Subject: New kit: 1/8 scale electric formula racing car

Hello,

We sell kits to experienced hobby drivers, and they keep asking for a radio-controlled model of a modern single-seater that they build themselves and race on car parks and small asphalt tracks. We expect to sell 800 kits a year.

The finished car has to fit a carrying case 750 x 280 x 140 mm inside and weigh no more than 3.5 kg ready to run. It runs on dry, often dusty asphalt. We want 80 km/h on a long straight and 1.5 g in corners. On dust, with a grip coefficient of 0.5, it should still reach 40 km/h within 3 s. It must turn round in a lane 4 m wide, stand at least 5 mm clear of the road, and take a 4 mm step in the surface at any wheel.

The owner supplies the electrics:
- motor 42 mm in diameter and 68 mm long, 5 mm shaft, two M3 holes 25 mm apart, 1200 W at 26,000 rpm
- 14.8 V battery, 139 x 47 x 33 mm
- speed controller 54 x 37 x 36 mm and receiver 26 x 22 x 13 mm
- servo with a 40 x 20 mm case, ear holes at 48 x 10 mm, 2 Nm

Wheels must go on the usual 12 mm hexagon with an M4 nut.

At the track, a driver changes the battery within two minutes using one hex key, and alters the gearing by at least 15% either way without disturbing the suspension. At home he has hand tools, a small vice and tyre glue.

The maker is a small machine and moulding shop. It has one toolmaker, so moulds should be few and open simply, and it has little labour for hand finishing.

Please send us a design with your reasons.

Regards,
Product manager, kits

---

## What the track asks of the car

The electrics weigh 0.92 kg, which leaves 2.6 kg for the kit. The motor gives 1200 W / 2723 rad/s = 0.44 Nm. For bumps I let one wheel carry the whole car for a moment: 3.5 x 9.81 = 34 N.

Dust decides the driven wheels. Reaching 40 km/h (11.1 m/s) in 3 s takes 3.7 m/s². Grip of 0.5 gives 4.9 m/s² if every wheel drives. Rear drive alone would need three quarters of the weight on the rear axle, which this layout can't give. So all four wheels drive, and 11.1 / 4.9 = 2.3 s.

The wheelbase is 410 mm. A wheelbase of 450 mm would also fit the case, but it widens the turning circle and lengthens the chassis.

## One shaft line between battery and motor

Belts would run in the grit and need tensioners. A motor at each end would need two motors, and the owner brings one. I use a lengthwise shaft at axle height, 42 mm up, with bevel gears at both ends. The battery lies to its left, from 9 to 56 mm off centre, and the motor lies lengthwise to its right.

A single long shaft in four bearings would be bent whenever the chassis flexes. The line is therefore two 5 mm pinion shafts, each in two bearings, with a loose dogbone between two slotted cups. At full power the shaft carries 0.44 x 1.9 = 0.84 Nm. In the dogbone's 4 mm shank that is 16 x 840 / (π x 4³) = 67 MPa, against about 500 MPa of shear yield for quenched and tempered 42CrMo4.

The rear axle has a bevel differential so that its wheels can turn at different speeds. The front axle is solid, which is simpler and keeps both front wheels pulling on dust, but it scrubs the tyres in tight turns. I leave out a centre differential, which would let one end spin away the power.

## Gearing that moves with the motor

A 20-tooth pinion drives a 38-tooth spur at module 1, then 15 teeth drive 40: 1.9 x 2.67 = 5.07 overall. A 42-tooth spur would make it 5.6, and the car would reach only 74 km/h. The motor slides in slots that give gear centres from 27.4 to 33.0 mm. Pinions of 17 to 23 teeth need 27.5 to 30.5 mm, and change the gearing by 15% either way. The motor's fork is open at the side, so the motor comes out past the suspension.

## Shocks for a narrow body

A 60 mm shock upright on the front lower arm would stand in the open beside the nose and, at 23 + 60 = 83 mm, rise above it, as the nose is 77 mm high there. The shocks therefore lie lengthwise, the front pair inside the nose and the rear pair under the tail. At the front a pushrod from the lower arm turns a rocker. At the rear a pullrod from the upper arm turns a low one, which puts the rear shocks' centre lines only 22 mm above the road.

The wheel moves 2.4 mm per millimetre of shock in front and 2.07 mm at the rear. The shock has 2.5 mm of bump and 1.6 mm of droop, so the wheels rise 6.0 and 5.2 mm. The 34 N case becomes 34 x 2.4 = 82 N in a front shock.

Arms and rods are of PA6-GF30, and their eyes snap over 6 mm balls. The mouths are 5.85 mm, a stretch of 6 / 5.85 - 1 = 2.6%. The rod ends are of unfilled nylon, which stretches further, so their mouths are 5.66 mm. Flanged screws trap the eyes of the front lower and rear upper arms, because these carry the weight.

## Steering round the front axle

The servo lies on its side behind the front axle and pushes a bellcrank on the front deck. The bellcrank swings 11.5 degrees each way until it meets the rocker posts. The track rods then move 26.5 x sin 11.5° = 5.3 mm on 17 mm steering arms. I estimate 19 degrees at the inner wheel and 14 at the outer. The drive joints should bind near 25 degrees, so the stop comes first. There is no servo saver.

## Plates that hold threads

The chassis is 3.04 mm 7075 aluminium. Carbon laminate would save about 150 g on this plate alone (120 cm³ at 2.8 against 1.55 g/cm³). But M3 threads can be cut straight into aluminium, so the floors screw down from above and nothing stands out underneath. The mass limit allows it.

A raised deck carries the front axle and leaves room for the lower arms beneath it. Both wings are fixed to this structure. On the 1.1 mm shell, their downforce would bend the skin instead of loading the tyres.

## Shared moulds, short set-ups

- **Plates** are laser-cut and drilled in jigs. The chassis is too long for the tumbler, so it is deburred by hand.
- **Stands, bulkheads and rockers** are milled from aluminium plate in two or three set-ups, so their features open toward few sides.
- **Moulded pieces:** wishbones and toe links are the same either way up, so five moulds serve ten places. One rear upright serves both sides. Seven pieces, from the steering blocks to the front wing's flaps, still need a left and a right cavity, which lie side by side in one mould. Tall walls along the draw have draft.
- **Bevel gears** are metal injection moulded and hardened, with teeth open toward one side. The spur is moulded acetal and the motor pinion is hobbed steel.
- **Cups, driveshafts and dogbone** are turned from 42CrMo4, and the cups' mouths and the driveshafts' outer balls are hardened against wear. The two pinion shafts are sawn, milled with their flats and ground.
- **The body shell** is vacuum-formed polycarbonate. An injection mould half a metre long makes no sense for 800 shots a year.

Bearings, screws, balls, pins, O-rings, clips and threaded rods are bought. The bearings are sealed against dust.

## Building it on a table

1. Join chassis, splitter, deck, shock stand and bellcrank. Add the front axle, the front lower arms, whose screws hold it down, and its pinion shaft.
2. Fit the servo, then the cups, dogbone, motor bulkhead, rear shaft and spur.
3. Fit the rear bulkhead, the differential in its housing, the floors and the wings.
4. Build the corners: hubs, shocks, rockers, rods and remaining arms. The top plate goes on before the rear upper arms, which pivot on it. Each rear shock is snapped on askew and swung in under the bulkhead's ear.
5. Add the electrics and top brace, then the body, and last the wheels.

## Check against the brief

- **Case:** met. The car is 659 x 249 x 120 mm over wings, rims and airbox, inside 750 x 280 x 140 mm.
- **Mass, 3.5 kg:** estimated at 3.0 kg, to be weighed. That is heavy for its size, and the aluminium plates are part of the reason.
- **80 km/h:** to be tested. With the 20-tooth pinion, 26,000 / 5.07 x π x 0.084 m gives 81 km/h. That is so close that it needs a timed run. With a 23-tooth pinion the gearing gives 93 km/h, but whether the motor can hold that is to be tested.
- **40 km/h in 3 s:** 2.3 s from grip alone, to be tested.
- **1.5 g:** to be tested, above all at the rims' spokes.
- **4 m lane:** met by geometry, but to be driven, as the solid front axle pushes the car wide. Taking the outer wheel's 14 degrees alone, the front corner sweeps a circle 3.5 m across. The lock is still modest, and hairpins will be wide.
- **Clearance:** met, 7.0 mm standing against 5 mm.
- **4 mm step:** not yet shown, despite 6.0 mm of bump in front and 5.2 mm at the rear. The stroke is short. With the whole weight on one rear wheel, I estimate that the upper arm gives another 2.7 mm, and the chassis can then touch the road: 5.2 + 2.7 = 7.9 mm, against 7.0 mm of clearance. That arm needs a deeper section.
- **Owner's electrics and 12 mm hexagon:** met. The motor's slots lie 25 mm apart, the servo's holes 48 x 10 mm, the battery has 140 mm between its stops, and the axle ends in M4.
- **Battery change:** two nose screws, two clips, a strap and two plugs, one key; the time is to be tested.
- **Gearing:** met by calculation. Pinions of 17 to 23 teeth give 3 / 20 = 15% either way, at centres of 27.5 to 30.5 mm, which the slots cover. The model has only the 20-tooth pinion so far. At 25 / 2 = 12.5 mm, the 23-tooth pinion's tips lie over the motor screws' centres. Whether the key passes through a tooth gap is to be tested; if not, the motor needs another fixing. The lower motor screw is awkward to reach.
- **Home tools:** to be tested with a trial build. The nose beam's three heat-set inserts need a soldering iron, so the maker must fit them if owners have none.
- **Few, simple moulds:** missed. With a mould for each, the plastic pieces alone would need 35. The left and right of the seven pairs share one, which leaves 35 - 7 = 28, some of them bigger, and many pieces still need cross holes drilled. Can the one toolmaker take on that many?
- **Little hand finishing:** not costed, which must be done before release. Most metal pieces are tumbled, but the chassis is deburred by hand and the anodised pieces are masked.

Three more points stay open. The shock caps' O-ring seats have square mouths, so the ring must be oiled and the cap screwed on slowly until the seats get a lead-in. The bevel gears run open underneath, so they need cleaning after dusty days, and covers have to be added there. Without a servo saver, a kerb strike goes straight into the servo's gears. If they strip, the car runs on unsteered and can hit someone, so a sprung servo horn must replace the rigid one. The servo's shaft lies just 10.5 mm above the chassis, and the rod's ball just 10 mm from the shaft. I still have to work out which horn fits there, and how stiff its spring must be to steer at speed and yet give way before the gears do. Both have to be tested, and the steering will be a little less exact.

Still open, as the model below doesn't show them yet:

- **Holding up release:** the sprung servo horn, the deeper rear upper arm, the bevel gears' covers, the shock caps' lead-ins and the other pinions.

design.py (build123d, millimetres) builds the pieces and their assembly, and ends with product, the parts list, where each made piece names the folder of its shop programs. Its other words: bodies: what moves as one, the first standing still; joins: how the copies of a body hold; joints: a tree, each at 0 in the pose drawn; stops: copies that meet at the end of a range; loops: pins that close a linkage; couples: gears, screws, belts and cables; springs: their two ends; cables: drawn only; order: each copy with the way it comes from, and how far; show: about six seconds of the product at work; yearly: how many are made in a year; spec: the ratings, loads, sizes and flows of such a product. Part 1 of 4:

FILE: design.py
import math
from collections import defaultdict, namedtuple
from contextlib import contextmanager
from functools import cache

from build123d import *

# x: to the car's left; y: rearward from the front axle; z: up from the road.

X, Y, Z = Vector(1, 0, 0), Vector(0, 1, 0), Vector(0, 0, 1)
SIDES = (1, -1)
CUT, KEEP = Mode.SUBTRACT, Mode.INTERSECT
LOW = (Align.CENTER, Align.CENTER, Align.MIN)
DRAFT = math.tan(math.radians(0.8))

# Wheels and hubs; along an axle, 0 is the driveshaft's joint
WHEELBASE, AXLE_Z, RIM_R = 410, 42, 30
FRONT_HUB_X, REAR_HUB_X, CASTER = 96, 75, 5
FRONT_TYRE, REAR_TYRE = (-13, 27.5), (-3, 48.5)
HEX_AF, HEX_FROM, HEX_TO, HEX_PIN_Z, DISC_TO, AXLE_END, SPOKES = 12, 8, 14, 11, 16.5, 21.5, 10
HUB_IN, HUB_OUT, POCKET_OUT, PLUG_Z, PLUG_L = -3, 8, 9, 2.2, 6
BEARING_D, BEARING_OD, BEARING_W = 12, 18, 4  # 6701 ball bearing
JOURNAL_D, SMALL_SEAT, SMALL_FLANGE = 12.01, 9.99, 0.8  # k5 for the 6701; K7 for an MF105; the flange of an MF105 or F6701
ROCKER_SEAT, ROCKER_FLANGE, ROCKER_BEARING_W = 7.99, 0.6, 2.5  # K7, the flange and the width of an MF85 ball bearing

PLATE, FLOOR_Z, DECK_Z, BRACE_Z, NOSE_Z, HORN_Z = 3.04, 10, 30, 58, 52, 55
STAND_Y, BULKHEAD_Y, REAR_BULKHEAD_Y = 107, 275, 343
STAND_T, BULKHEAD_T = 8, 6
STAND_FEET, BULKHEAD_FEET, REAR_FEET = (-8.3, 8.3), (-41, 1), (-11, 11)
HOUSING_W, HOUSING_BACK, HOUSING_NOSE, WINDOW_W, WINDOW_END = 18, -30, 29, 11.5, 23
CORNER_X, HORN_Y, NOSE_Y, STAY_Y, STAY_ZS = 15, -21, 26, -27, (36, 48)
CAP_X, CAP_Y, CAP_EDGE, CAP_T = 15.6, 14.3, 3, 3  # the cap's M2.5 screws, and how far its ears reach past their centres
CAP_SCREWS = [(a * CAP_X, b * CAP_Y) for a in SIDES for b in SIDES]

# Transmission
SHAFT_D, FLAT, SHAFT_START, BEVEL_FROM, SLIP = 5, 2, 13.5, 15, 0.02
GROOVE_D, GROOVE_W, E_CLIP_T = 3.2, 0.65, 0.6  # DIN 6799 3.2
SPUR_TEETH, PINION_TEETH, CROWN_TEETH, BEVEL_TEETH, SIDE_TEETH, PLANET_TEETH = 38, 20, 40, 15, 16, 10
GEAR_Y, GEAR_W, SPUR_SCREW_R, SET_SCREW_Z, MOTOR_DIP, MOTOR_HOLES = 280, 6, 9.5, 8.5, 20, 25
MOTOR_GAP, MOTOR_SLIDE = (SPUR_TEETH + PINION_TEETH) / 2, (-25.5, -31.5)  # the slots give gear centres of 27.4 to 33.0
PINION_TURN = (180 - MOTOR_DIP * (PINION_TEETH + SPUR_TEETH)) % 360 / PINION_TEETH
MOTOR_X, MOTOR_Z = -MOTOR_GAP * math.cos(math.radians(MOTOR_DIP)), AXLE_Z - MOTOR_GAP * math.sin(math.radians(MOTOR_DIP))
CASE_R, CAVITY_R, CASE_Z, CASE_BACK, CROWN_BACK, CASE_SCREW_R = 13, 8.5, 7.5, 10.5, 10.5, 10.6
JOURNAL_FROM, JOURNAL_TO, SEAL_D, SEAL_W, SHIM = 12, 16, 7.6, 1.8, 0.1
SEAL_LEAD, SEAL_LEAD_ANGLE = 0.7, 20  # the lead-in for each output's 5 x 1.5 O-ring; tumbling rounds its edges
SEAL_MOUTH, SEAL_FLOOR = SEAL_D + 2 * SEAL_LEAD * math.tan(math.radians(SEAL_LEAD_ANGLE)), JOURNAL_TO - SEAL_LEAD - SEAL_W
THRUST_X, GEAR_PIN_Z, GEAR_PIN_L = JOURNAL_FROM + SMALL_FLANGE + SHIM, CASE_Z - 1.1, 8
STEM_FROM, CUP_FROM, CUP_TO, CUP_BALL, CUP_D, SLOT_L, SLOT_W = 2.4, 16.2, 29, 24, 11, 8.5, 2.6
JOINT_BALL, BALL_END, JOINT_SLOT, SHANK_D, BARREL_BORE, BARREL_L, PIN_L = 8, 3.7, (5.6, 2.7), 4, 5, 6, 11.8
COLLAR_L, COLLAR_SET_Z, CENTRE_CUP_L, CENTRE_BALL, DOGBONE_L = 8, 4.2, 18, 12, 117
COLLAR_Y, REAR_CUP_Y = STAND_Y + STAND_T / 2 + SMALL_FLANGE, BULKHEAD_Y - BULKHEAD_T / 2 - SMALL_FLANGE
FRONT_CUP_Y = REAR_CUP_Y - DOGBONE_L - 2 * CENTRE_BALL  # slid up to the collar, this cup lets the dogbone out

# Suspension: ball centres on the left side
BALL_H, BALL_TOP, ARM_T, EYE_R, BOSS_FROM, BOSS_R, STUD_BOSS = 4, 3, 4.4, 4.7, 12, 4.2, 6.2
PLAIN_MOUTH, FILLED_MOUTH = 5.66, 5.85  # of an eye in plain nylon, and in filled nylon, which stretches less
POST_X, POST_STEP, POST_H, POST_D, ROCKER_ARM, PULL_ARM = 23.5, 13, 25, 7, 11, 13
FRONT_POST_Y, REAR_POST_Y, EAR_Z, EAR_R, SPREAD, INSET = 47, 361, 35, 4, 17.5, 6
EAR_YS = (SPREAD, -13)  # the housing's ears, for the rear lower arm and the toe link
UPPER_Z, REAR_LOWER_Z, FRONT_LOWER_Z = HORN_Z + BALL_H, EAR_Z + BALL_H, DECK_Z - PLATE - BALL_H
LOWER_BALL, UPPER_BALL = (Vector(FRONT_HUB_X, (z - AXLE_Z) * math.tan(math.radians(CASTER)), z) for z in (FRONT_LOWER_Z, UPPER_Z))
Arm = namedtuple("Arm", "outer pivots bows deep", defaults=[3.8])
FRONT_LOWER = Arm(LOWER_BALL, [(CORNER_X, HORN_Y), (CORNER_X, NOSE_Y)], [(45, -14), (45, 16)])
FRONT_UPPER = Arm(UPPER_BALL, [(CORNER_X, HORN_Y), (POST_X, FRONT_POST_Y)], [(45, -14), (44, 20)])
REAR_LOWER = Arm(Vector(REAR_HUB_X, WHEELBASE - SPREAD, REAR_LOWER_Z), [(POST_X, REAR_BULKHEAD_Y), (POST_X, WHEELBASE - EAR_YS[0])], [(44, 361), (38, 394)])
REAR_UPPER = Arm(Vector(REAR_HUB_X - INSET, WHEELBASE, UPPER_Z), [(CORNER_X, REAR_POST_Y), (CORNER_X, WHEELBASE - NOSE_Y)], [(33, 379), (30, 393)], 4.3)
TOE_LINK = Arm(Vector(REAR_HUB_X, WHEELBASE + SPREAD, REAR_LOWER_Z), [(POST_X, WHEELBASE - EAR_YS[1])], [(38, 427)])
ROCKER_Z, ROCKER_T, PULL_ROCKER_T = POST_STEP + ROCKER_FLANGE, 4.5, 6
PUSH_FOOT = Vector(64, 6, FRONT_LOWER_Z + STUD_BOSS / 2 + BALL_H)
PUSH_HEAD = Vector(POST_X, FRONT_POST_Y - ROCKER_ARM, DECK_Z + ROCKER_Z + ROCKER_T + BALL_H)
PULL_FOOT = Vector(POST_X, REAR_POST_Y + PULL_ARM + BALL_H, FLOOR_Z + (POST_STEP + POST_H) / 2)
PULL_HEAD = Vector(48, PULL_FOOT.Y, UPPER_Z)

# Shock absorber, along it from the fixed ball
SHOCK_L, ROD_END_L, ROD_GRIP, BUMP, DROOP = 60, 14, 6, 2.5, 1.6
TUBE_D, TUBE_BORE, TUBE_FROM, TUBE_END, TUBE_PITCH, TOP_FLOOR, TOP_TO = 12, 9.4, 16.7, 33.5, 0.75, 15.5, 20.7
GUIDE_FROM, GUIDE_TO, GLAND_FROM, GLAND_TO, GLAND_D, PISTON_T = 31.5, 35, 29, 39, 14.2, 6
SPRING_Z, SPRING_FITTED, SPRING_FREE, SPRING_OD, SPRING_WIRE, SEAT_D, SPIGOT_D = 25.5, 25, 27, 18.3, 1.8, 19, 14.4
PISTON_Z = GUIDE_FROM - DROOP - PISTON_T
ROD_L = SHOCK_L - ROD_END_L + ROD_GRIP - PISTON_Z
FRONT_SHOCK = Vector(POST_X - ROCKER_ARM, FRONT_POST_Y + SHOCK_L, PUSH_HEAD.Z)
REAR_SHOCK = Vector(POST_X + ROCKER_ARM, REAR_POST_Y - SHOCK_L, PULL_FOOT.Z - PULL_ROCKER_T / 2 - BALL_H)
ANCHOR_H = REAR_SHOCK.Z - BALL_H - FLOOR_Z

# Steering
CRANK_Y, CRANK_Z, CRANK_SWING = 64, DECK_Z + 0.15, 11.5
SERVO_REACH, SERVO_RANGE = 10, (-25.1, 26.9)  # the range ends where the bellcrank meets the pivot posts
STEER_Z = CRANK_Z + PLATE + BALL_H
TRACK_IN, TRACK_OUT, CRANK_BALL = Vector(12, 37.5, STEER_Z), Vector(93, 17, STEER_Z), Vector(-22, CRANK_Y, STEER_Z)
SERVO = Vector(-10, 136, 20.5)  # the ears' seat, on the spline's axis
SERVO_POST_YS, SERVO_BALL = (SERVO.Y - 14, SERVO.Y + 34), SERVO + Vector(-18, 0, SERVO_REACH)  # standard servo, holes 48 x 10
LINKS = {name: round((a - b).length) - 2 * (ROD_END_L - ROD_GRIP) for name, a, b in (
    ("Track rod", TRACK_IN, TRACK_OUT), ("Servo rod", CRANK_BALL, SERVO_BALL))}
SERVO_POST_W, SERVO_FOOT = 7, 4.5
SERVO_FEET = [(SERVO.X + SERVO_POST_W / 2, y - s * SERVO_FOOT) for y, s in zip(SERVO_POST_YS, SIDES)]
CONTROLLER, CONTROLLER_AT, RECEIVER, RECEIVER_AT = (37, 54, 36), Vector(-38, 174, FLOOR_Z), (26, 22, 13), Vector(-5.5, 190, FLOOR_Z)
BATTERY_X, BATTERY_Y, BATTERY, STOP_H = 32.5, 209, (47, 139, 33), 14
STRAP_Y, STRAP_W, STRAP_T, BRIDGE, BRIDGE_GAP, BRIDGE_FOOT = 222, 16, 1, (30, 6, 8.5), 3.5, 12
BRIDGE_XS = [BATTERY_X + s * ((BATTERY[0] + BRIDGE[1]) / 2 + STRAP_T) for s in SIDES]
BATTERY_STOPS = [(BATTERY_X, BATTERY_Y + s * ((BATTERY[1] + POST_D) / 2 + 0.5)) for s in SIDES]
FUSE, FUSE_AT, BUTTON, BUTTON_AT = (12, 45, 9), Vector(0, 212, BRACE_Z + PLATE), (16, 16, 9), Vector(0, 252, BRACE_Z + PLATE)

# Bodywork
SKIN_OVER = 0.2  # the nose screws are drawn this far off the skin, which forms thicker there; they are run down onto it
SKIN, THINNING, CORNERS = 1.1, 0.87, 1.5  # the sheet thins toward the skirt, on end walls and over outside corners
TRIM_T, SKIRT_Z, TAIL_Z, PAD_Z, SCUTTLE_Z, MOUNT_Z = 2, 19, 68, 98.7, 79.6, 88
BODY_POST_X, BODY_POST_D, BODY_POST_TOP, CLIP_D = 21, 6, 89, 1.2
HALO_X, HALO_BACK, HALO_FRONT, HALO_Z, HALO_RISE = 26, 178, 80, 94, 4
NOSE_TIP, NOSE_BREAK = Vector(0, -141, 32), Vector(0, -97, 51.5)
WING_Z, WING_TOP, WING_X, WING_H = 12.5, 16, 103, 25
FLAP_IN, FLAP_LE, FLAP_TE, FLAP_SAG, FLAP_SWEEP, FLAP_FOOT = 31, (-116, 19), (-99, 33), 1.5, (72, 25, 4), (38, -109)
FLAP_SEAT = WING_TOP - 2
FLAP_SCREW, WINGLET_SCREW, WINGLET_PEG = (-82, 29), (-115, 32), (-124, 28)
Blade = namedtuple("Blade", "y z pitch chord half screws")
TOP_BLADE, MAIN_BLADE, LOW_BLADE = Blade(469, 92, 50, 22, 64, [15.5]), Blade(437, 82, 11, 40, 64, [6, 25]), Blade(447, 42, 24, 34, 57.5, [6, 26])
BLADE_SAG, BLADE_PEG, LUG_T, LUG_HOLES, JOGGLE = 1.5, 4, 3.85, [(9, -7.5), (20, -8)], (62, 74)
FLOOR_SCREWS, BARGE_SCREWS, DIFFUSER_SCREWS = [(62, 186), (62, 246)], [(36, 125), (49, 130)], [(38, 384), (38, 414)]
BEAM_SCREWS = [(s * 10, y) for s in SIDES for y in (-36, -48)]
WING_SCREWS = [(0, -139.5), (8.8, -121), (-8.8, -121)]
SPLITTER_SCREWS = [(0, CRANK_Y), *((x, STAND_Y) for x in STAND_FEET)]


# ---- Holes ----

Bore = namedtuple("Bore", "at along d depth tap tap_depth pitch sink ream", defaults=(0, 0, 0, 0, False))
PITCH = {2.5: 0.45, 3: 0.5, 4: 0.7, 5: 0.8, 10: 1}


def tapped(at, along, depth, m=3):
    return Bore(Vector(at), along, round(m - PITCH[m], 2), depth + 2 * PITCH[m], m, depth, PITCH[m])


def clear(at, along, depth, d=3.4, sink=0):
    return Bore(Vector(at), along, d, depth, sink=sink)


def reamed(at, along, depth, d):
    return Bore(Vector(at), along, d, depth, ream=True)


def sunk(x, y, z):
    """A hole up through a plate for an ISO 10642 M3 screw."""
    return clear((x, y, z - PLATE), Z, PLATE + 1, sink=6.8)


def seat(at, way, x_dir=None):
    return Location(Plane(Vector(at), x_dir=x_dir, z_dir=way))


def spun(points):
    """A solid of revolution about z through (r, z) points."""
    return Solid.revolve(Face(Wire.make_polygon([(r, 0, z) for r, z in points])), 360, Axis.Z)


def drill(holes):
    for h in holes:
        r, mouth = h.d / 2, [(h.d / 2, -0.3)]
        if h.tap:
            mouth = [(h.tap / 2, -0.3), (h.tap / 2, h.tap_depth), (r, h.tap_depth)]
        if h.sink:
            mouth = [(h.sink / 2 + 0.3, -0.3), (r, h.sink / 2 - r)]
        add(seat(h.at, h.along) * spun([(0, -0.3), *mouth, (r, h.depth), (0, h.depth + 0.6 * r)]), mode=CUT)


# ---- Shapes that several pieces share ----

def rod(a, b, r, r2=None):
    """A cylinder from a to b, or a cone if it ends at r2."""
    way = Vector(b) - Vector(a)
    base = Plane(Vector(a), z_dir=way)
    return Solid.make_cone(r, r2, way.length, base) if r2 else Solid.make_cylinder(r, way.length, base)


def boss(a, b, r):
    """A round boss that narrows from a to b by the draft; a negative r gives a hole that widens."""
    return rod(a, b, abs(r), abs(r - DRAFT * (Vector(b) - Vector(a)).length))


def block(x0, x1, y0, y1, z0, z1):
    return Solid.make_box(x1 - x0, y1 - y0, z1 - z0, Plane((x0, y0, z0)))


def outline(points, r=0):
    with BuildSketch() as s:
        Polygon(*points, align=None)
        if r:
            fillet(s.vertices(), r)
    return s.face()


def both(half):
    return half + [(-x, y) for x, y in half[::-1]]


def slab(face, z0, z1, plane=Plane.XY):
    return Solid.extrude(plane.offset(z0) * face, plane.z_dir * (z1 - z0))


def frustum(points, z0, z1, lean):
    """A convex prism whose sides lean in from z0 to z1 by lean."""
    base = Wire.make_polygon([(x, y, z0) for x, y in points])
    box = base.bounding_box()
    c, size = box.center(), box.size
    top = [(c.X + (x - c.X) * (1 - 2 * lean / size.X), c.Y + (y - c.Y) * (1 - 2 * lean / size.Y), z1) for x, y in points]
    return Solid.make_loft([base, Wire.make_polygon(top)], True)


def fence(points, t, z0, z1):
    """An upright drafted wall, t thick at its foot, along a smooth line in plan."""
    line, rings = Edge.make_spline([Vector(*p) for p in points]), []
    for z in (z0, z1):
        less = DRAFT * (z - z0)
        spots = [(less + (line.length - 2 * less) * k / 12) / line.length for k in range(13)]
        a, b = ([line @ u + (line % u).cross(Z) * s * (t / 2 - less) + Z * z for u in spots] for s in SIDES)
        steps = list(range(13))
        rings.append(Wire([Edge.make_spline(a, parameters=steps), Edge.make_line(a[-1], b[-1]),
                           Edge.make_spline(b[::-1], parameters=steps), Edge.make_line(b[0], a[0])]))
    return Solid.make_loft(rings, True)


def strut(path, wide, thick, across=None):
    """A streamlined bar along a path."""
    start = Plane(path @ 0, x_dir=across or (path % 0).cross(Z), z_dir=path % 0)
    return Solid.sweep(Face(Wire(Edge.make_ellipse(wide / 2, thick / 2, start))), path)


def aerofoil(nose, tail, sag, thick, land=1.2):
    """A wing section in the y-z plane that hangs by sag below its chord."""
    a, b = Vector(0, *nose), Vector(0, *tail)
    mid, e = (a + b) / 2 - Z * sag, Z * land / 2
    return Face(Wire([Edge.make_three_point_arc(a + e, mid + Z * thick / 2, b + e), Edge.make_line(b + e, b - e),
                      Edge.make_three_point_arc(b - e, mid - Z * thick / 2, a - e), Edge.make_line(a - e, a + e)]))


def hexagon(af):
    return Face(Wire.make_polygon([Vector(af / math.sqrt(3), 0).rotate(Axis.Z, 60 * k) for k in range(6)]))


def sockets(*centres, thick=4, r=EYE_R, mouth=FILLED_MOUTH):
    """Eyes that snap over 6 mm balls."""
    for c in map(Vector, centres):
        add(rod(c - Z * thick / 2, c + Z * thick / 2, r))
        add([Pos(c) * Solid.make_sphere(3.02), rod(c - Z * 3.5, c + Z * 3.5, mouth / 2)], mode=CUT)


def flatted(z0, z1, play=0.0):
    """The 5 mm shaft with its flat toward +y."""
    return rod(Z * z0, Z * z1, SHAFT_D / 2 + play) - block(-3, 3, FLAT + play, 4, z0, z1)


def handed(part, side):
    return part if side > 0 else part.mirror(Plane.YZ)


# ---- Chassis ----

BRIDGE_SCREWS = [(x, STRAP_Y + s * BRIDGE_FOOT) for x in BRIDGE_XS for s in SIDES]
SUPPORT_YS = (WHEELBASE - NOSE_Y, WHEELBASE - HORN_Y)
SHORT_SCREWS = [*((x, BULKHEAD_Y) for x in BULKHEAD_FEET), *((x, REAR_BULKHEAD_Y) for x in REAR_FEET),
                *SERVO_FEET, *BRIDGE_SCREWS, *((s * POST_X, REAR_POST_Y) for s in SIDES)]
SUPPORT_SCREWS = [(s * CORNER_X, y) for s in SIDES for y in SUPPORT_YS]
ANCHORS = [(s * REAR_SHOCK.X, REAR_SHOCK.Y) for s in SIDES]
CHASSIS_HOLES = [sunk(x, y, FLOOR_Z) for x, y in SHORT_SCREWS + SUPPORT_SCREWS + SPLITTER_SCREWS + ANCHORS + BATTERY_STOPS] + [
    tapped((s * x, y, FLOOR_Z), -Z, 4.5) for s in SIDES for x, y in FLOOR_SCREWS + BARGE_SCREWS + DIFFUSER_SCREWS]


def make_chassis(holes=CHASSIS_HOLES):  # too long for the tumbler, it is deburred by hand
    with BuildPart() as p:
        with BuildSketch(Plane.XY.offset(FLOOR_Z)):
            add(outline(both([(9, 48), (22, 100), (42, 112), (67, 142), (67, 285), (46, 330), (44, 420), (32, 438)]), 6))
        extrude(amount=-PLATE)
        drill(holes)
    return p.part


CLOSE_HOLE = 3.2  # ISO 273 fine: the deck keeps the front pinion shaft's two bearings in line
DECK_HOLES = [*(clear((x, y, DECK_Z), -Z, 4, CLOSE_HOLE) for x, y in SPLITTER_SCREWS + [(s * x, y) for s in SIDES for x, y in FRONT_LOWER.pivots]),
              *(sunk(s * POST_X, FRONT_POST_Y, DECK_Z) for s in SIDES), *(tapped((x, y, DECK_Z), -Z, 4.5) for x, y in BEAM_SCREWS)]


def make_deck(holes=DECK_HOLES):
    with BuildPart() as p:
        with BuildSketch(Plane.XY.offset(DECK_Z)):
            add(outline(both([(16, -54), (20, -28), (20, 32), (29, 41), (29, 53), (18, 70), (14, 113)]), 3))
            with Locations((5.5, 0)):
                RectangleRounded(12, 36, 2, mode=CUT)
        extrude(amount=-PLATE)
        drill(holes)
    return p.part


BRACE_HOLES = [clear((0, y, BRACE_Z), Z, 4) for y in (STAND_Y, BULKHEAD_Y)]
BRACE_END = 3.5  # past each screw, so that it ends clear of the spur gear


def make_brace(holes=BRACE_HOLES):
    with BuildPart() as p:
        with BuildSketch(Plane.XY.offset(BRACE_Z)):
            with Locations((0, (STAND_Y + BULKHEAD_Y) / 2)):
                SlotOverall(BULKHEAD_Y - STAND_Y + 2 * BRACE_END, 10, rotation=90)
        extrude(amount=PLATE)
        drill(holes)
    return p.part


TOP_PLATE_HOLES = [clear((s * x, y, NOSE_Z), Z, 4) for s in SIDES for x, y in
                   [(REAR_FEET[1], REAR_BULKHEAD_Y), (BODY_POST_X, REAR_BULKHEAD_Y), REAR_UPPER.pivots[1]]] + [
    tapped((s * CORNER_X, REAR_POST_Y, NOSE_Z), Z, 4.5) for s in SIDES]


def make_top_plate(holes=TOP_PLATE_HOLES):
    with BuildPart() as p:
        with BuildSketch(Plane.XY.offset(NOSE_Z)):
            add(outline(both([(26, 338), (26, 348), (19.5, 355), (19.5, 388)]), 2.5))
            with Locations((0, 366)):
                RectangleRounded(18, 26, 4, mode=CUT)
        extrude(amount=PLATE)
        drill(holes)
    return p.part

def upright(face, thick, y=0):
    """A plate that stands across the car."""
    return slab(face, -y - thick / 2, -y + thick / 2, Plane.XZ)


STAND_HOLES = [reamed((0, STAND_T / 2, AXLE_Z), -Y, STAND_T + 1, SMALL_SEAT), tapped((0, 0, BRACE_Z), -Z, 6),
               *(tapped((x, 0, DECK_Z), Z, 8) for x in STAND_FEET),
               *(tapped((s * FRONT_SHOCK.X, 0, FRONT_SHOCK.Z - BALL_H), -Z, 7.5) for s in SIDES)]

def make_shock_stand(holes=STAND_HOLES):
    ledge = FRONT_SHOCK.Z - BALL_H
    with BuildPart() as p:
        with BuildSketch() as s:
            Polygon(*both([(12, DECK_Z), (12, 35), (17, 43), (17, ledge), (5.5, ledge), (5.5, BRACE_Z)]), align=None)
            fillet([v for v in s.vertices() if abs(v.X) < 13 and DECK_Z + 1 < v.Y < BRACE_Z - 1], 2.5)
        add(upright(s.face(), STAND_T))
        drill(holes)
    return p.part


MOTOR_SCREWS = [(MOTOR_X, BULKHEAD_T / 2, MOTOR_Z + s * MOTOR_HOLES / 2) for s in SIDES]  # 42 mm motor, two M3 holes 25 apart
MOTOR_SLOTS = [([Vector(x, y, z) for x in MOTOR_SLIDE], 3.4) for _, y, z in MOTOR_SCREWS]
BULKHEAD_HOLES = [reamed((0, BULKHEAD_T / 2, AXLE_Z), -Y, BULKHEAD_T + 1, SMALL_SEAT), tapped((0, 0, BRACE_Z), -Z, 6),
                  *(tapped((x, 0, FLOOR_Z), Z, 6) for x in BULKHEAD_FEET)]


def make_motor_bulkhead(holes=BULKHEAD_HOLES, slots=MOTOR_SLOTS):  # the motor slides in its fork to set the mesh, and comes out sideways
    with BuildPart() as p:
        with BuildSketch() as s:
            Polygon((7.5, FLOOR_Z), (7.5, 50), (5, BRACE_Z), (-5, BRACE_Z), (-36, 48.5), (-36, MOTOR_Z), (-46, 20), (-46, FLOOR_Z), align=None)
            SlotCenterPoint((-46, MOTOR_Z), (MOTOR_SLIDE[0], MOTOR_Z), 12.2, mode=CUT)
            with Locations((-9, 24)):
                RectangleRounded(12, 16, 4, mode=CUT)
            for (a, b), width in slots:
                SlotCenterPoint(((a.X + b.X) / 2, a.Z), (a.X, a.Z), width, mode=CUT)
        add(upright(s.face(), BULKHEAD_T))
        drill(holes)
    return p.part


REAR_BULKHEAD_HOLES = [*(tapped((x, 0, z), way, 6) for x in REAR_FEET for z, way in ((FLOOR_Z, Z), (NOSE_Z, -Z))),
                       *(tapped((s * POST_X, 0, EAR_Z), -Z, 8) for s in SIDES)]


def make_rear_bulkhead(holes=REAR_BULKHEAD_HOLES):  # its ears carry the lower arms' front balls
    with BuildPart() as p:
        with BuildSketch() as s:
            Polygon(*both([(15, FLOOR_Z), (15, 25), (POST_X + 3.5, 30), (POST_X + 3.5, EAR_Z), (15, EAR_Z), (15, NOSE_Z)]), align=None)
            fillet([v for v in s.vertices() if abs(v.X) < 16 and FLOOR_Z + 1 < v.Y < NOSE_Z - 1], 3.3)
            with Locations((0, (FLOOR_Z + NOSE_Z) / 2)):
                RectangleRounded(14, 33, 4, mode=CUT)
        add(upright(s.face(), BULKHEAD_T))
        drill(holes)
    return p.part


BRIDGE_HOLES = [tapped((s * BRIDGE_FOOT, 0, 0), Z, BRIDGE[2] + 1) for s in SIDES]


def make_strap_anchor(holes=BRIDGE_HOLES):
    with BuildPart() as p:
        with BuildSketch() as s:
            Rectangle(BRIDGE[0], BRIDGE[2], align=(Align.CENTER, Align.MIN))
            RectangleRounded(STRAP_W + 3, 2 * BRIDGE_GAP, 1.7, mode=CUT)
        add(upright(s.face(), BRIDGE[1]))
        drill(holes)
    return p.part


SUPPORT_HOLES = [clear((s * CORNER_X, 0, DECK_Z), -Z, DECK_Z - FLOOR_Z + 1) for s in SIDES]


def make_support(holes=SUPPORT_HOLES):
    with BuildPart() as p:
        with BuildSketch() as s:
            with Locations((0, (FLOOR_Z + DECK_Z) / 2)):
                Rectangle(2 * HOUSING_W, DECK_Z - FLOOR_Z)
                RectangleRounded(22, 13, 4, mode=CUT)
        add(upright(s.face(), BULKHEAD_T))
        drill(holes)
    return p.part


SERVO_ZS = (SERVO.Z - 5, SERVO.Z + 5)
SERVO_POST_HOLES = [tapped((0, -SERVO_FOOT, FLOOR_Z), Z, 6), *(tapped((-SERVO_POST_W / 2, 0, z), X, 8.5) for z in SERVO_ZS)]


def make_servo_post(holes=SERVO_POST_HOLES):
    with BuildPart() as p:
        add(block(-SERVO_POST_W / 2, SERVO_POST_W / 2, -SERVO_FOOT - 3.5, 3.5, FLOOR_Z, SERVO.Z + 9))
        drill(holes)
    return p.part


def make_splitter():
    top = DECK_Z - PLATE
    with BuildPart() as p:
        for s in SIDES:
            add(fence([(s * 2.6, CRANK_Y + 1), (s * 8.5, 80), (s * 10.6, STAND_Y - 1.5)], 2.2, FLOOR_Z, top))
        add(fence([(STAND_FEET[0] + 2, STAND_Y), (STAND_FEET[1] - 2, STAND_Y)], 2.2, FLOOR_Z, top))
        for x, y in SPLITTER_SCREWS:
            add(boss((x, y, FLOOR_Z), (x, y, top), 4))
            add(boss((x, y, top), (x, y, FLOOR_Z), -1.7), mode=CUT)
    return p.part


HOUSING_HOLES = [reamed((HOUSING_W, 0, AXLE_Z), -X, 2 * HOUSING_W + 2, BEARING_OD), reamed((0, HOUSING_NOSE, AXLE_Z), -Y, 8, SMALL_SEAT)] + [
    h for s in SIDES for h in (
        tapped((s * CORNER_X, HORN_Y, HORN_Z), -Z, 6), tapped((s * CORNER_X, NOSE_Y, NOSE_Z), -Z, 7),
        *(tapped((s * POST_X, y, EAR_Z), -Z, EAR_Z - DECK_Z + 1) for y in EAR_YS),
        *(tapped((s * CORNER_X, y, DECK_Z), Z, 8) for y in (HORN_Y, NOSE_Y)),
        *(tapped((s * HOUSING_W, STAY_Y, z), -s * X, 8) for z in STAY_ZS))] + [tapped((x, y, AXLE_Z), -Z, 6, 2.5) for x, y in CAP_SCREWS]


def make_housing(holes=HOUSING_HOLES):  # the axle bearings' flanges bear on the window's walls
    with BuildPart() as p:
        add(block(-HOUSING_W, HOUSING_W, HOUSING_BACK, HOUSING_NOSE, DECK_Z, AXLE_Z))
        add(block(-HOUSING_W, HOUSING_W, WINDOW_END, HOUSING_NOSE, AXLE_Z, NOSE_Z))
        chamfer(p.edges().filter_by(Axis.Z).group_by(Axis.Y)[-1], 2)
        with Locations([(s * (HOUSING_W + WINDOW_W) / 2, HOUSING_BACK + 6.25, AXLE_Z) for s in SIDES]):
            Box(HOUSING_W - WINDOW_W, 12.5, HORN_Z - AXLE_Z, align=LOW)
        with BuildSketch(Plane.XY.offset(DECK_Z)) as ears:
            Rectangle(2 * HOUSING_W, 52)
            with Locations([(0, y) for y in EAR_YS]):
                SlotCenterToCenter(2 * POST_X, 2 * EAR_R)
            fillet([v for v in ears.vertices() if abs(v.X) < HOUSING_W + 1 and abs(v.Y) < 25], 3.3)
        extrude(amount=EAR_Z - DECK_Z)
        with BuildSketch(Plane.XY.offset(DECK_Z)):
            RectangleRounded(2 * WINDOW_W, 2 * WINDOW_END, 3.3)
            RectangleRounded(2 * THRUST_X, 27, 3.3)
        extrude(amount=AXLE_Z - DECK_Z, mode=CUT)
        drill(holes)
    return p.part


def half_turn(points):
    """The upper half of a solid of revolution about x through (x, r) points."""
    return Solid.revolve(Face(Wire.make_polygon([(x, r, 0) for x, r in points])), 180, Axis.X)


def cap_room():
    """What the axle, its bearings and the bevel pinion take up under the cap; each bearing's flange lies in a groove."""
    r, lip = BEARING_OD / 2, JOURNAL_FROM - 0.15
    seat_ = [(HOUSING_W + 1, 0), (HOUSING_W + 1, r), (THRUST_X + 0.15, r), (THRUST_X + 0.1, r + 1.2), (lip + 0.05, r + 1.2), (lip, r - 0.8), (10.9, r - 0.8)]
    room = half_turn([*seat_, (10.8, 21.3), (3.5, 21.3), (1.5, 14), (-10.85, 14), *((-x, y) for x, y in seat_[::-1])])
    return room.fuse(*(frustum([(-12.7, s * 6.5), (12.7, s * 6.5), (12.7, s * 30), (-12.7, s * 30)], 0, 13.5, 0.15) for s in SIDES))


def make_axle_cap():
    with BuildPart() as p:
        add(half_turn([(HOUSING_W, 0), (HOUSING_W - 0.2, 11.2), (12.5, 11.6), (12.25, 22), (11, 23.3), (2, 23.3), (0, 16),
                       (-12.35, 16), (-12.5, 11.6), (0.2 - HOUSING_W, 11.2), (-HOUSING_W, 0)]))
        with Locations([(s * CAP_X, 0) for s in SIDES]):
            Box(2 * CAP_EDGE, 2 * (CAP_Y + CAP_EDGE), CAP_T, align=LOW)
        add(cap_room(), mode=CUT)
        add(frustum([(-9, -5), (-3, -5), (-3, 5), (-9, 5)], 18, 10, 0.3), mode=CUT)
        with Locations(CAP_SCREWS):
            Cylinder(2.7 / 2, CAP_T, align=LOW, mode=CUT)
    return p.part


# ---- Transmission ----

def spur_teeth(teeth):
    """Module 1, 20 degrees, a tooth on +x."""
    pitch, edges = teeth / 2, []
    base = pitch * math.cos(math.radians(20))
    involute = lambda r: math.tan(a := math.acos(min(base / r, 1))) - a
    point = lambda r, side, k: Vector(r, 0).rotate(Axis.Z, 360 * k / teeth + side * math.degrees((math.pi / 4 - 0.04) / pitch + involute(pitch) - involute(r)))
    radii = (pitch - 1.25, pitch, pitch + 1)
    for k in range(teeth):
        up, down = [point(r, -1, k) for r in radii], [point(r, 1, k) for r in radii[::-1]]
        edges += [Edge.make_three_point_arc(*up), Edge.make_line(up[2], down[0]), Edge.make_three_point_arc(*down), Edge.make_line(down[2], point(radii[0], -1, k + 1))]
    return Face(Wire(edges))


def bevel_gaps(teeth, mate, module):
    """The tooth spaces of a 25 degree straight bevel gear with its apex at the origin, one of them toward +x."""
    cone, reach = math.atan2(teeth, mate), module * math.hypot(teeth, mate) / 2
    base = math.asin(math.sin(cone) * math.cos(math.radians(25)))
    involute = lambda g: math.acos(math.cos(g) / math.cos(base)) / math.sin(base) - math.acos(math.tan(base) / math.tan(g)) if g > base else 0
    middle = Vector(math.sin(cone), 0, math.cos(cone))

    def point(height, side, far):
        g = cone + height * module / reach
        turn = side * ((math.pi / 2 + 0.14) / teeth + involute(g) - involute(cone))
        v = Vector(math.sin(g) * math.cos(turn), math.sin(g) * math.sin(turn), math.cos(g))
        return v * (far * reach / v.dot(middle))

    rings = []
    for far in (0.4, 1.4):
        a, b = ([point(h, s, far) for h in (-1.2, 0, 1.1)] for s in SIDES)
        rings.append(Wire([Edge.make_three_point_arc(*a), Edge.make_three_point_arc(a[2], point(1.4, 0, far), b[2]),
                           Edge.make_three_point_arc(*b[::-1]), Edge.make_line(b[0], a[0])]))
    gap = Solid.make_loft(rings, True)
    return [gap.rotate(Axis.Z, 360 * k / teeth) for k in range(teeth)]


def ring_of(r, count, start=0):
    return [Vector(r, 0).rotate(Axis.Z, start + 360 * k / count) for k in range(count)]


CASE_SCREWS, SPUR_SCREWS = ring_of(CASE_SCREW_R, 4, 45), ring_of(SPUR_SCREW_R, 3, 30)
JOURNAL = [(7, JOURNAL_FROM), (JOURNAL_D / 2, JOURNAL_FROM), (JOURNAL_D / 2, JOURNAL_TO)]
SEAL_SEAT = [(SEAL_MOUTH / 2, JOURNAL_TO), (SEAL_D / 2, JOURNAL_TO - SEAL_LEAD), (SEAL_D / 2, SEAL_FLOOR), (2.55, SEAL_FLOOR)]


def make_crown_gear():
    with BuildPart() as p:
        add(spun([(2.6, CASE_Z), (CASE_R + 0.05, CASE_Z), (CASE_R + 0.1, 6.6), (14.4, 6.6), (15.1, 4.9), (20.3, 6.6), (20.3, 9.4), (19, CROWN_BACK), (7, CROWN_BACK), *JOURNAL, *SEAL_SEAT]))
        add(bevel_gaps(CROWN_TEETH, BEVEL_TEETH, 1), mode=CUT)
        drill([clear(at + Z * CROWN_BACK, -Z, 3.5, 2.8, 5.6) for at in CASE_SCREWS])
    return p.part


BEVEL_BACK, BEVEL_END = 21.4, WINDOW_END - SMALL_FLANGE - 0.05


def make_bevel_pinion():  # driven by the shaft's flat, between its bearing and an E-clip
    with BuildPart() as p:
        add(spun([(0, BEVEL_FROM), (6.45, BEVEL_FROM), (8.35, 19.5), (8.4, BEVEL_BACK), (3.3, BEVEL_BACK), (3.3, BEVEL_END), (0, BEVEL_END)]))
        add(bevel_gaps(BEVEL_TEETH, CROWN_TEETH, 1), mode=CUT)
        add(flatted(BEVEL_FROM, WINDOW_END, SLIP), mode=CUT)
    return p.part


def pin_pocket():
    """In the side gear's back: it drives the output cup's pin and shuts it in."""
    return block(-GEAR_PIN_L / 2 - 0.15, GEAR_PIN_L / 2 + 0.15, -1.05, 1.05, GEAR_PIN_Z - 1.05, CASE_Z)


def make_side_gear():
    bore = SHAFT_D / 2 + 0.07
    with BuildPart() as p:
        add(spun([(bore, 2.6), (4.2, 2.6), (4.6, 2.3), (6.75, 3.35), (6.75, 6), (5.2, 6), (5.2, CASE_Z - 0.1), (bore, CASE_Z - 0.1)]))
        add(bevel_gaps(SIDE_TEETH, PLANET_TEETH, 0.8), mode=CUT)
        add(pin_pocket(), mode=CUT)
    return p.part


def make_planet():
    with BuildPart() as p:
        add(spun([(1.55, 4.4), (3.4, 4.4), (4.6, 5.95), (4.6, 6.95), (2.5, 6.95), (2.5, 8), (1.55, 8)]))
        add(bevel_gaps(PLANET_TEETH, SIDE_TEETH, 0.8), mode=CUT)
    return p.part


def other_end(points):
    return [(r, -z) for r, z in points]


CASE_OUTSIDE = [(CASE_R, CASE_Z), (CASE_R, -CASE_BACK), (7, -CASE_BACK), *other_end(JOURNAL)]
CASE_HOLES = [*(tapped(at + Z * CASE_Z, -Z, 6, 2.5) for at in CASE_SCREWS), reamed((CASE_R, 0, 0), -X, 2 * CASE_R + 1, 2.98),
              tapped((CASE_R, 0, -GEAR_PIN_Z), -X, CASE_R - CAVITY_R + 1.7, 4)]  # the last lets the gear pin in, and is plugged


def make_diff_case(holes=CASE_HOLES):  # packed with grease, not oil, so its lid has no gasket
    with BuildPart() as p:
        add(spun([*CASE_OUTSIDE, *other_end(SEAL_SEAT), (2.55, -CASE_Z), (CAVITY_R, -CASE_Z), (CAVITY_R, CASE_Z)]))
        drill(holes)
    return p.part


STEM_SCREW_Z = (STEM_FROM + CASE_Z) / 2
SPOOL_OUTSIDE = [(CASE_R, CASE_Z), (CASE_R, 0), (7, 0), *other_end(JOURNAL)]
SPOOL_HOLES = [*(tapped(at + Z * CASE_Z, -Z, 8.5, 2.5) for at in CASE_SCREWS),
               tapped((0, CASE_R, STEM_SCREW_Z - 0.6), -Y, CASE_R - 0.5, 4), tapped((0, 7, -STEM_SCREW_Z), -Y, 6.5, 4)]


def make_solid_axle(holes=SPOOL_HOLES):
    with BuildPart() as p:
        add(spun([*SPOOL_OUTSIDE, (2.51, -JOURNAL_TO), (2.51, CASE_Z)]))
        drill(holes)
    return p.part


CUP_OUTSIDE = [(SHAFT_D / 2 - 0.3, STEM_FROM), (SHAFT_D / 2, STEM_FROM + 0.3), (SHAFT_D / 2, CUP_FROM), (CUP_D / 2, CUP_FROM), (CUP_D / 2, CUP_TO)]
CUP_BORE, CUP_DEPTH, CUP_HOLES = JOINT_BALL + 0.1, 9.5, [reamed((SHAFT_D / 2, 0, GEAR_PIN_Z), -X, SHAFT_D + 1, 2.02)]


def cup_mouth(end):
    """The bore for a shaft's ball, and the slot for its pin."""
    drill([clear(Z * end, -Z, CUP_DEPTH, CUP_BORE)])
    add(block(-SLOT_W / 2, SLOT_W / 2, -CUP_D, CUP_D, end - SLOT_L, end), mode=CUT)


def make_output_cup():  # pinned in the differential; in the solid axle a set screw bears on its flat
    with BuildPart() as p:
        add(spun([(0, STEM_FROM), *CUP_OUTSIDE, (0, CUP_TO)]))
        cup_mouth(CUP_TO)
        add(block(-3, 3, FLAT, 4, 0, CASE_Z), mode=CUT)
        drill(CUP_HOLES)
    return p.part


SLEEVE_HOLES = [tapped((0, CUP_D / 2, COLLAR_SET_Z), -Y, 5, 4)]


def sleeve(length):
    """The outside of a collar whose nose touches only a bearing's inner ring."""
    return [(3.25, 0), (3.25, 0.5), (CUP_D / 2, 0.5), (CUP_D / 2, length)]


def make_shaft_collar(length=COLLAR_L):
    return turned(sleeve(length), [reamed(Z * length, -Z, length + 1, SHAFT_D + SLIP), *SLEEVE_HOLES])


def make_centre_cup():
    with BuildPart() as p:
        add(make_shaft_collar(CENTRE_CUP_L))
        cup_mouth(CENTRE_CUP_L)
    return p.part


# The pinion shafts, along z from their axle: each flat from and to; the last one ends with the shaft
PINION_FLAT = (SHAFT_START, WINDOW_END - SMALL_FLANGE)
FRONT_FLATS = [PINION_FLAT, (COLLAR_Y + 1, FRONT_CUP_Y + COLLAR_L)]
REAR_FLATS = [PINION_FLAT, *((WHEELBASE - y, WHEELBASE - y + COLLAR_L) for y in (GEAR_Y + 16, REAR_CUP_Y))]


def make_pinion_shaft(flats):
    with BuildPart() as p:
        add(rod(Z * SHAFT_START, Z * flats[-1][1], SHAFT_D / 2))
        add(Pos(Z * BEVEL_FROM) * make_ring(GROOVE_D, SHAFT_D + 1, -GROOVE_W), mode=CUT)
        add([block(-3, 3, FLAT, 3, a, b) for a, b in flats], mode=CUT)
    return p.part


WEB_FROM, WEB_TO, FLANGE_TO, SPUR_HUB_TO, SPUR_SET_Z, SPUR_BORE, SPUR_RECESS = 1.5, 4.5, 8.5, 15.5, 12, 12.1, 31


def make_spur():
    with BuildPart() as p:
        extrude(spur_teeth(SPUR_TEETH), GEAR_W, dir=Z)
        add([rod(Z * 0, Z * WEB_FROM, SPUR_RECESS / 2), rod(Z * WEB_TO, Z * GEAR_W, SPUR_RECESS / 2), rod(Z * 0, Z * GEAR_W, SPUR_BORE / 2)], mode=CUT)
        add([rod(at, at + Z * GEAR_W, 1.7) for at in SPUR_SCREWS], mode=CUT)
    return p.part


SPUR_HUB_OUTSIDE = [(6, WEB_FROM), (6, WEB_TO), (12.5, WEB_TO), (12.5, FLANGE_TO), (6, FLANGE_TO), (6, SPUR_HUB_TO)]
SPUR_HUB_HOLES = [*(tapped(at + Z * WEB_TO, Z, 5.5) for at in SPUR_SCREWS), tapped((0, 6, SPUR_SET_Z), -Y, 5.5, 4)]


def make_spur_hub(holes=SPUR_HUB_HOLES):
    with BuildPart() as p:
        add(spun([(2.51, WEB_FROM), *SPUR_HUB_OUTSIDE, (2.51, SPUR_HUB_TO)]))
        drill(holes)
    return p.part


PINION_HOLES = [tapped((0, 6, SET_SCREW_Z), -Y, 5.5, 4)]


def make_motor_pinion(holes=PINION_HOLES):
    with BuildPart() as p:
        extrude(spur_teeth(PINION_TEETH), GEAR_W, dir=Z)
        Cylinder(6, 2 * GEAR_W, align=LOW)
        Cylinder(2.51, 2 * GEAR_W, align=LOW, mode=CUT)
        drill(holes)
    return p.part


def pin_hole(z):
    """A drive pin is pressed in here."""
    return reamed((0, JOINT_BALL / 2, z), -Y, JOINT_BALL + 1, 2.48)


def shaft_holes(length, stock=0):
    return [clear((JOINT_BALL / 2, 0, 0), -X, JOINT_BALL + 1, BARREL_BORE - stock), pin_hole(-length)]


def driveshaft_line(length):
    """The outline in x and z: two balls, blended into the shank."""
    r, neck, blend = JOINT_BALL / 2, SHANK_D / 2, 1.6
    centre = Vector(neck + blend, 0, -math.sqrt((r + blend) ** 2 - (neck + blend) ** 2))
    touch, foot = centre * (r / (r + blend)), centre - X * blend
    ball = [Edge.make_three_point_arc((math.sqrt(r * r - BALL_END ** 2), 0, BALL_END), X * r, touch), Edge.make_tangent_arc(foot, Z, touch)]
    return Wire([*ball, Edge.make_line(foot, (neck, 0, -length - foot.Z)), *(e.mirror(Plane.XY.offset(-length / 2)) for e in ball)])


def bone(length):
    line = driveshaft_line(length)
    a, b = line @ 0, line @ 1
    revolve(Face(Wire([*line.edges(), *Wire.make_polygon([b, Z * b.Z, Z * a.Z, a], False).edges()])), Axis.Z)


DOGBONE_HOLES = [pin_hole(0), pin_hole(-DOGBONE_L)]


def make_centre_shaft():  # a dogbone, which has 0.6 mm of end float in its cups
    with BuildPart() as p:
        bone(DOGBONE_L)
        drill(DOGBONE_HOLES)
    return p.part


def make_driveshaft(length):
    with BuildPart() as p:
        bone(length)
        with BuildSketch(Plane.XZ):
            SlotOverall(*JOINT_SLOT, rotation=90)
        extrude(amount=5, both=True, mode=CUT)
        drill(shaft_holes(length))
    return p.part


BARREL_D, BARREL_HOLES = BARREL_BORE - 0.05, [clear((0, 2.5, 0), -Y, 6, 2.55)]


def make_barrel(holes=BARREL_HOLES):
    with BuildPart() as p:
        Cylinder(BARREL_D / 2, BARREL_L)
        drill(holes)
    return p.part


THREAD_FROM = HEX_TO + 1.3

AXLE_OUTSIDE = [(7, HUB_IN - 1), (7, HUB_IN), (JOURNAL_D / 2, HUB_IN), (JOURNAL_D / 2, HEX_FROM - 0.1), (2.5, HEX_FROM - 0.1),
                (2.5, HEX_TO - 0.3), (2, HEX_TO - 0.3), (2, AXLE_END - 0.5), (1.5, AXLE_END)]
AXLE_BORE = clear((0, 0, HUB_IN - 1), Z, 7, CUP_BORE)
AXLE_HOLES = [reamed((0, 6, 0), -Y, 13, 2.51), reamed((0, 2.5, HEX_PIN_Z), -Y, 6, 2)]


def make_wheel_axle(holes=AXLE_HOLES):
    with BuildPart() as p:
        add(spun([(0, HUB_IN - 1), *AXLE_OUTSIDE, (0, AXLE_END)]))
        drill([AXLE_BORE, *holes])
    return p.part


HEX_HOLES = [reamed((0, 0, HEX_TO), -Z, 7, 5.03), reamed((0, HEX_AF / 2, HEX_PIN_Z), -Y, HEX_AF + 1, 1.98)]


def make_wheel_hex(holes=HEX_HOLES):  # 12 mm wheel hex
    with BuildPart() as p:
        add(slab(hexagon(HEX_AF), HEX_FROM, HEX_TO))
        drill(holes)
    return p.part


# ---- Suspension and steering ----

def arm_holes(arm):
    holes = [tapped(arm.outer - X * BOSS_FROM, -X, 11.2, 5)]
    if arm is FRONT_LOWER:
        holes.append(tapped(PUSH_FOOT - Z * BALL_H, -Z, STUD_BOSS + 1))
    if arm is REAR_UPPER:
        holes.append(tapped(PULL_HEAD + Y * BALL_H, Y, 7))
    return holes


def make_arm(arm, drilled=True):
    """A wishbone or toe link; it is the same either way up, so it serves both sides."""
    z, mouth = Z * arm.outer.Z, arm.outer - X * BOSS_FROM
    with BuildPart() as p:
        for pivot, bow in zip(arm.pivots, arm.bows):
            side = (pivot[1] > sum(y for _, y in arm.pivots) / len(arm.pivots)) - (pivot[1] < sum(y for _, y in arm.pivots) / len(arm.pivots))
            end = mouth + Vector(-12.5, side * 0.8)
            add(strut(Edge.make_three_point_arc(z + pivot, z + bow, end), 8.6 if side else 7, arm.deep))
        add(seat(mouth, -X) * spun([(0, 0), (BOSS_R, 0), (BOSS_R, 12), (1.2, 16.5), (0, 16.5)]))
        if arm is FRONT_LOWER:
            add(slab(outline([arm.pivots[0], arm.bows[0], (mouth.X - 13.5, mouth.Y), arm.bows[1], arm.pivots[1]]), z.Z - 1, z.Z + 1))
            add(rod(PUSH_FOOT - Z * BALL_H, PUSH_FOOT - Z * (BALL_H + STUD_BOSS), 4))
        if arm is REAR_UPPER:  # its web takes the twist between the wheel and the pullrod
            add(seat(PULL_HEAD + Y * BALL_H, Y) * spun([(0, 0), (3.3, 0), (3.3, 8), (1.9, 10.5), (1.7, 22), (0, 22)]))
            add(slab(outline([arm.pivots[0], (38, 378), (42, 383), (PULL_HEAD.X, 383), (52, 392), (54, 408), (42, 408), (28, 396), arm.pivots[1]]), z.Z - 2, z.Z + 2))
        sockets(*(z + pivot for pivot in arm.pivots), thick=ARM_T)
        drill(arm_holes(arm) if drilled else [])
    return p.part


PUSH_RISE = (PUSH_HEAD - PUSH_FOOT).Z
PUSH_RUN = (PUSH_HEAD - PUSH_FOOT - Z * PUSH_RISE).length
PUSH_LINE = [(0, 0), (7.5, 0), (PUSH_RUN - 7.5, PUSH_RISE), (PUSH_RUN, PUSH_RISE)]


def push_path():
    with BuildLine(Plane.XZ) as path:
        FilletPolyline(*PUSH_LINE, radius=8)
    return path.wire()


def make_pushrod():
    with BuildPart() as p:
        add(strut(push_path(), 8, 4.2, Y))
        sockets((0, 0, 0), (PUSH_RUN, 0, PUSH_RISE), thick=ARM_T)
    return p.part


PULL_L = (PULL_HEAD - PULL_FOOT).length


def make_pullrod():
    with BuildPart() as p:
        add(strut(Edge.make_line((0, 0), (PULL_L, 0)), 6, 3.6))
        sockets((0, 0, 0))
        sockets((PULL_L, 0, 0), r=5.5)
    return p.part


ROD_END_HOLES = [tapped((ROD_END_L, 0, 0), -X, 8)]


def make_rod_end(holes=ROD_END_HOLES):
    with BuildPart() as p:
        add(seat((0, 0, 0), X) * spun([(0, 3.3), (1.7, 3.3), (3, 6), (3, ROD_END_L), (0, ROD_END_L)]))
        sockets((0, 0, 0), mouth=PLAIN_MOUTH)
        drill(holes)
    return p.part


HUB_H, HUB_R, SPACER_L = POST_H - POST_STEP - 2 * ROCKER_FLANGE, 5.3, POST_H - POST_STEP - 2 * ROCKER_BEARING_W
ROCKER_EDGE, ROCKER_TIP = -HUB_R - 0.3, ROCKER_ARM + 3.6
ROCKER_HOLES = [reamed((0, 0, HUB_H), -Z, HUB_H + 1, ROCKER_SEAT), *(tapped(v * ROCKER_ARM + Z * ROCKER_T, -Z, 6) for v in (X, Y))]


def make_front_rocker(holes=ROCKER_HOLES):
    with BuildPart() as p:
        add(slab(outline([(ROCKER_EDGE, ROCKER_EDGE), (ROCKER_TIP, ROCKER_EDGE), (ROCKER_TIP, 3.5), (3.5, ROCKER_TIP), (ROCKER_EDGE, ROCKER_TIP)], 4.5), 0, ROCKER_T))
        Cylinder(HUB_R, HUB_H, align=LOW)
        drill(holes)
    return p.part


PULL_ROCKER_HOLES = [reamed((0, 0, HUB_H / 2), -Z, HUB_H + 1, ROCKER_SEAT), tapped((ROCKER_ARM, 0, PULL_ROCKER_T / 2), -Z, 7.5), tapped((0, PULL_ARM, 0), -Y, 6)]


def make_rear_rocker(holes=PULL_ROCKER_HOLES):
    with BuildPart() as p:
        with BuildSketch() as s:
            Polygon((ROCKER_EDGE, ROCKER_EDGE), (ROCKER_TIP, ROCKER_EDGE), (ROCKER_TIP, 3.5), (3.3, PULL_ARM), (-3.3, PULL_ARM), (ROCKER_EDGE, 4), align=None)
            fillet([v for v in s.vertices() if v.Y < 3.8], 4.5)
        extrude(amount=PULL_ROCKER_T / 2, both=True)
        Cylinder(HUB_R, HUB_H)
        drill(holes)
    return p.part


def turned(outside, holes, flats=None):
    """flats, for a spanner: their width, and where they begin and end."""
    with BuildPart() as p:
        add(spun([(0, outside[0][1]), *outside, (0, outside[-1][1])]))
        drill(holes)
        if flats:
            with Locations([(0, s * flats[0], flats[1]) for s in SIDES]):
                Box(2 * flats[0], flats[0], flats[2] - flats[1], align=LOW, mode=CUT)
    return p.part


POST_TOP = POST_H - 0.1  # the screw or stud in its top clamps the bearings' inner rings
POST_OUTSIDE = [(POST_D / 2, 0), (POST_D / 2, POST_STEP), (2.495, POST_STEP), (2.495, POST_TOP)]  # g6 for the MF85
POST_HOLES, POST_FLATS = [tapped((0, 0, POST_TOP), -Z, 7), tapped((0, 0, 0), Z, 6)], (6, POST_STEP - 4, POST_STEP)


def make_pivot_post():
    return turned(POST_OUTSIDE, POST_HOLES, POST_FLATS)


ANCHOR_OUTSIDE, ANCHOR_HOLE = [(POST_D / 2, 0), (POST_D / 2, ANCHOR_H)], tapped((0, 0, ANCHOR_H), -Z, ANCHOR_H + 1.2)
ANCHOR_FLATS = (6, ANCHOR_H - 4, ANCHOR_H)


def make_shock_anchor():
    return turned(ANCHOR_OUTSIDE, [ANCHOR_HOLE], ANCHOR_FLATS)


STOP_OUTSIDE, STOP_HOLE = [(POST_D / 2, 0), (POST_D / 2, STOP_H - 1), (POST_D / 2 - 1, STOP_H)], tapped((0, 0, 0), Z, 6)
STOP_FLATS = (6, STOP_H - 5, STOP_H)


def make_battery_stop():
    return turned(STOP_OUTSIDE, [STOP_HOLE], STOP_FLATS)


BUSH_OUTSIDE, BUSH_HOLE = [(4.5, 0), (4.5, 3.8), (2.475, 3.8), (2.475, 7.1)], tapped((0, 0, 7.1), -Z, 8.3)
BUSH_FLATS = (7, 0, 2.8)


def make_crank_bush():
    return turned(BUSH_OUTSIDE, [BUSH_HOLE], BUSH_FLATS)


CRANK_BALLS = [TRACK_IN, Vector(-TRACK_IN.X, TRACK_IN.Y, STEER_Z), CRANK_BALL]
CRANK_HOLES = [reamed((0, CRANK_Y, CRANK_Z + PLATE), -Z, 4, 5), *(tapped(at - Z * BALL_H, -Z, 4.5) for at in CRANK_BALLS)]
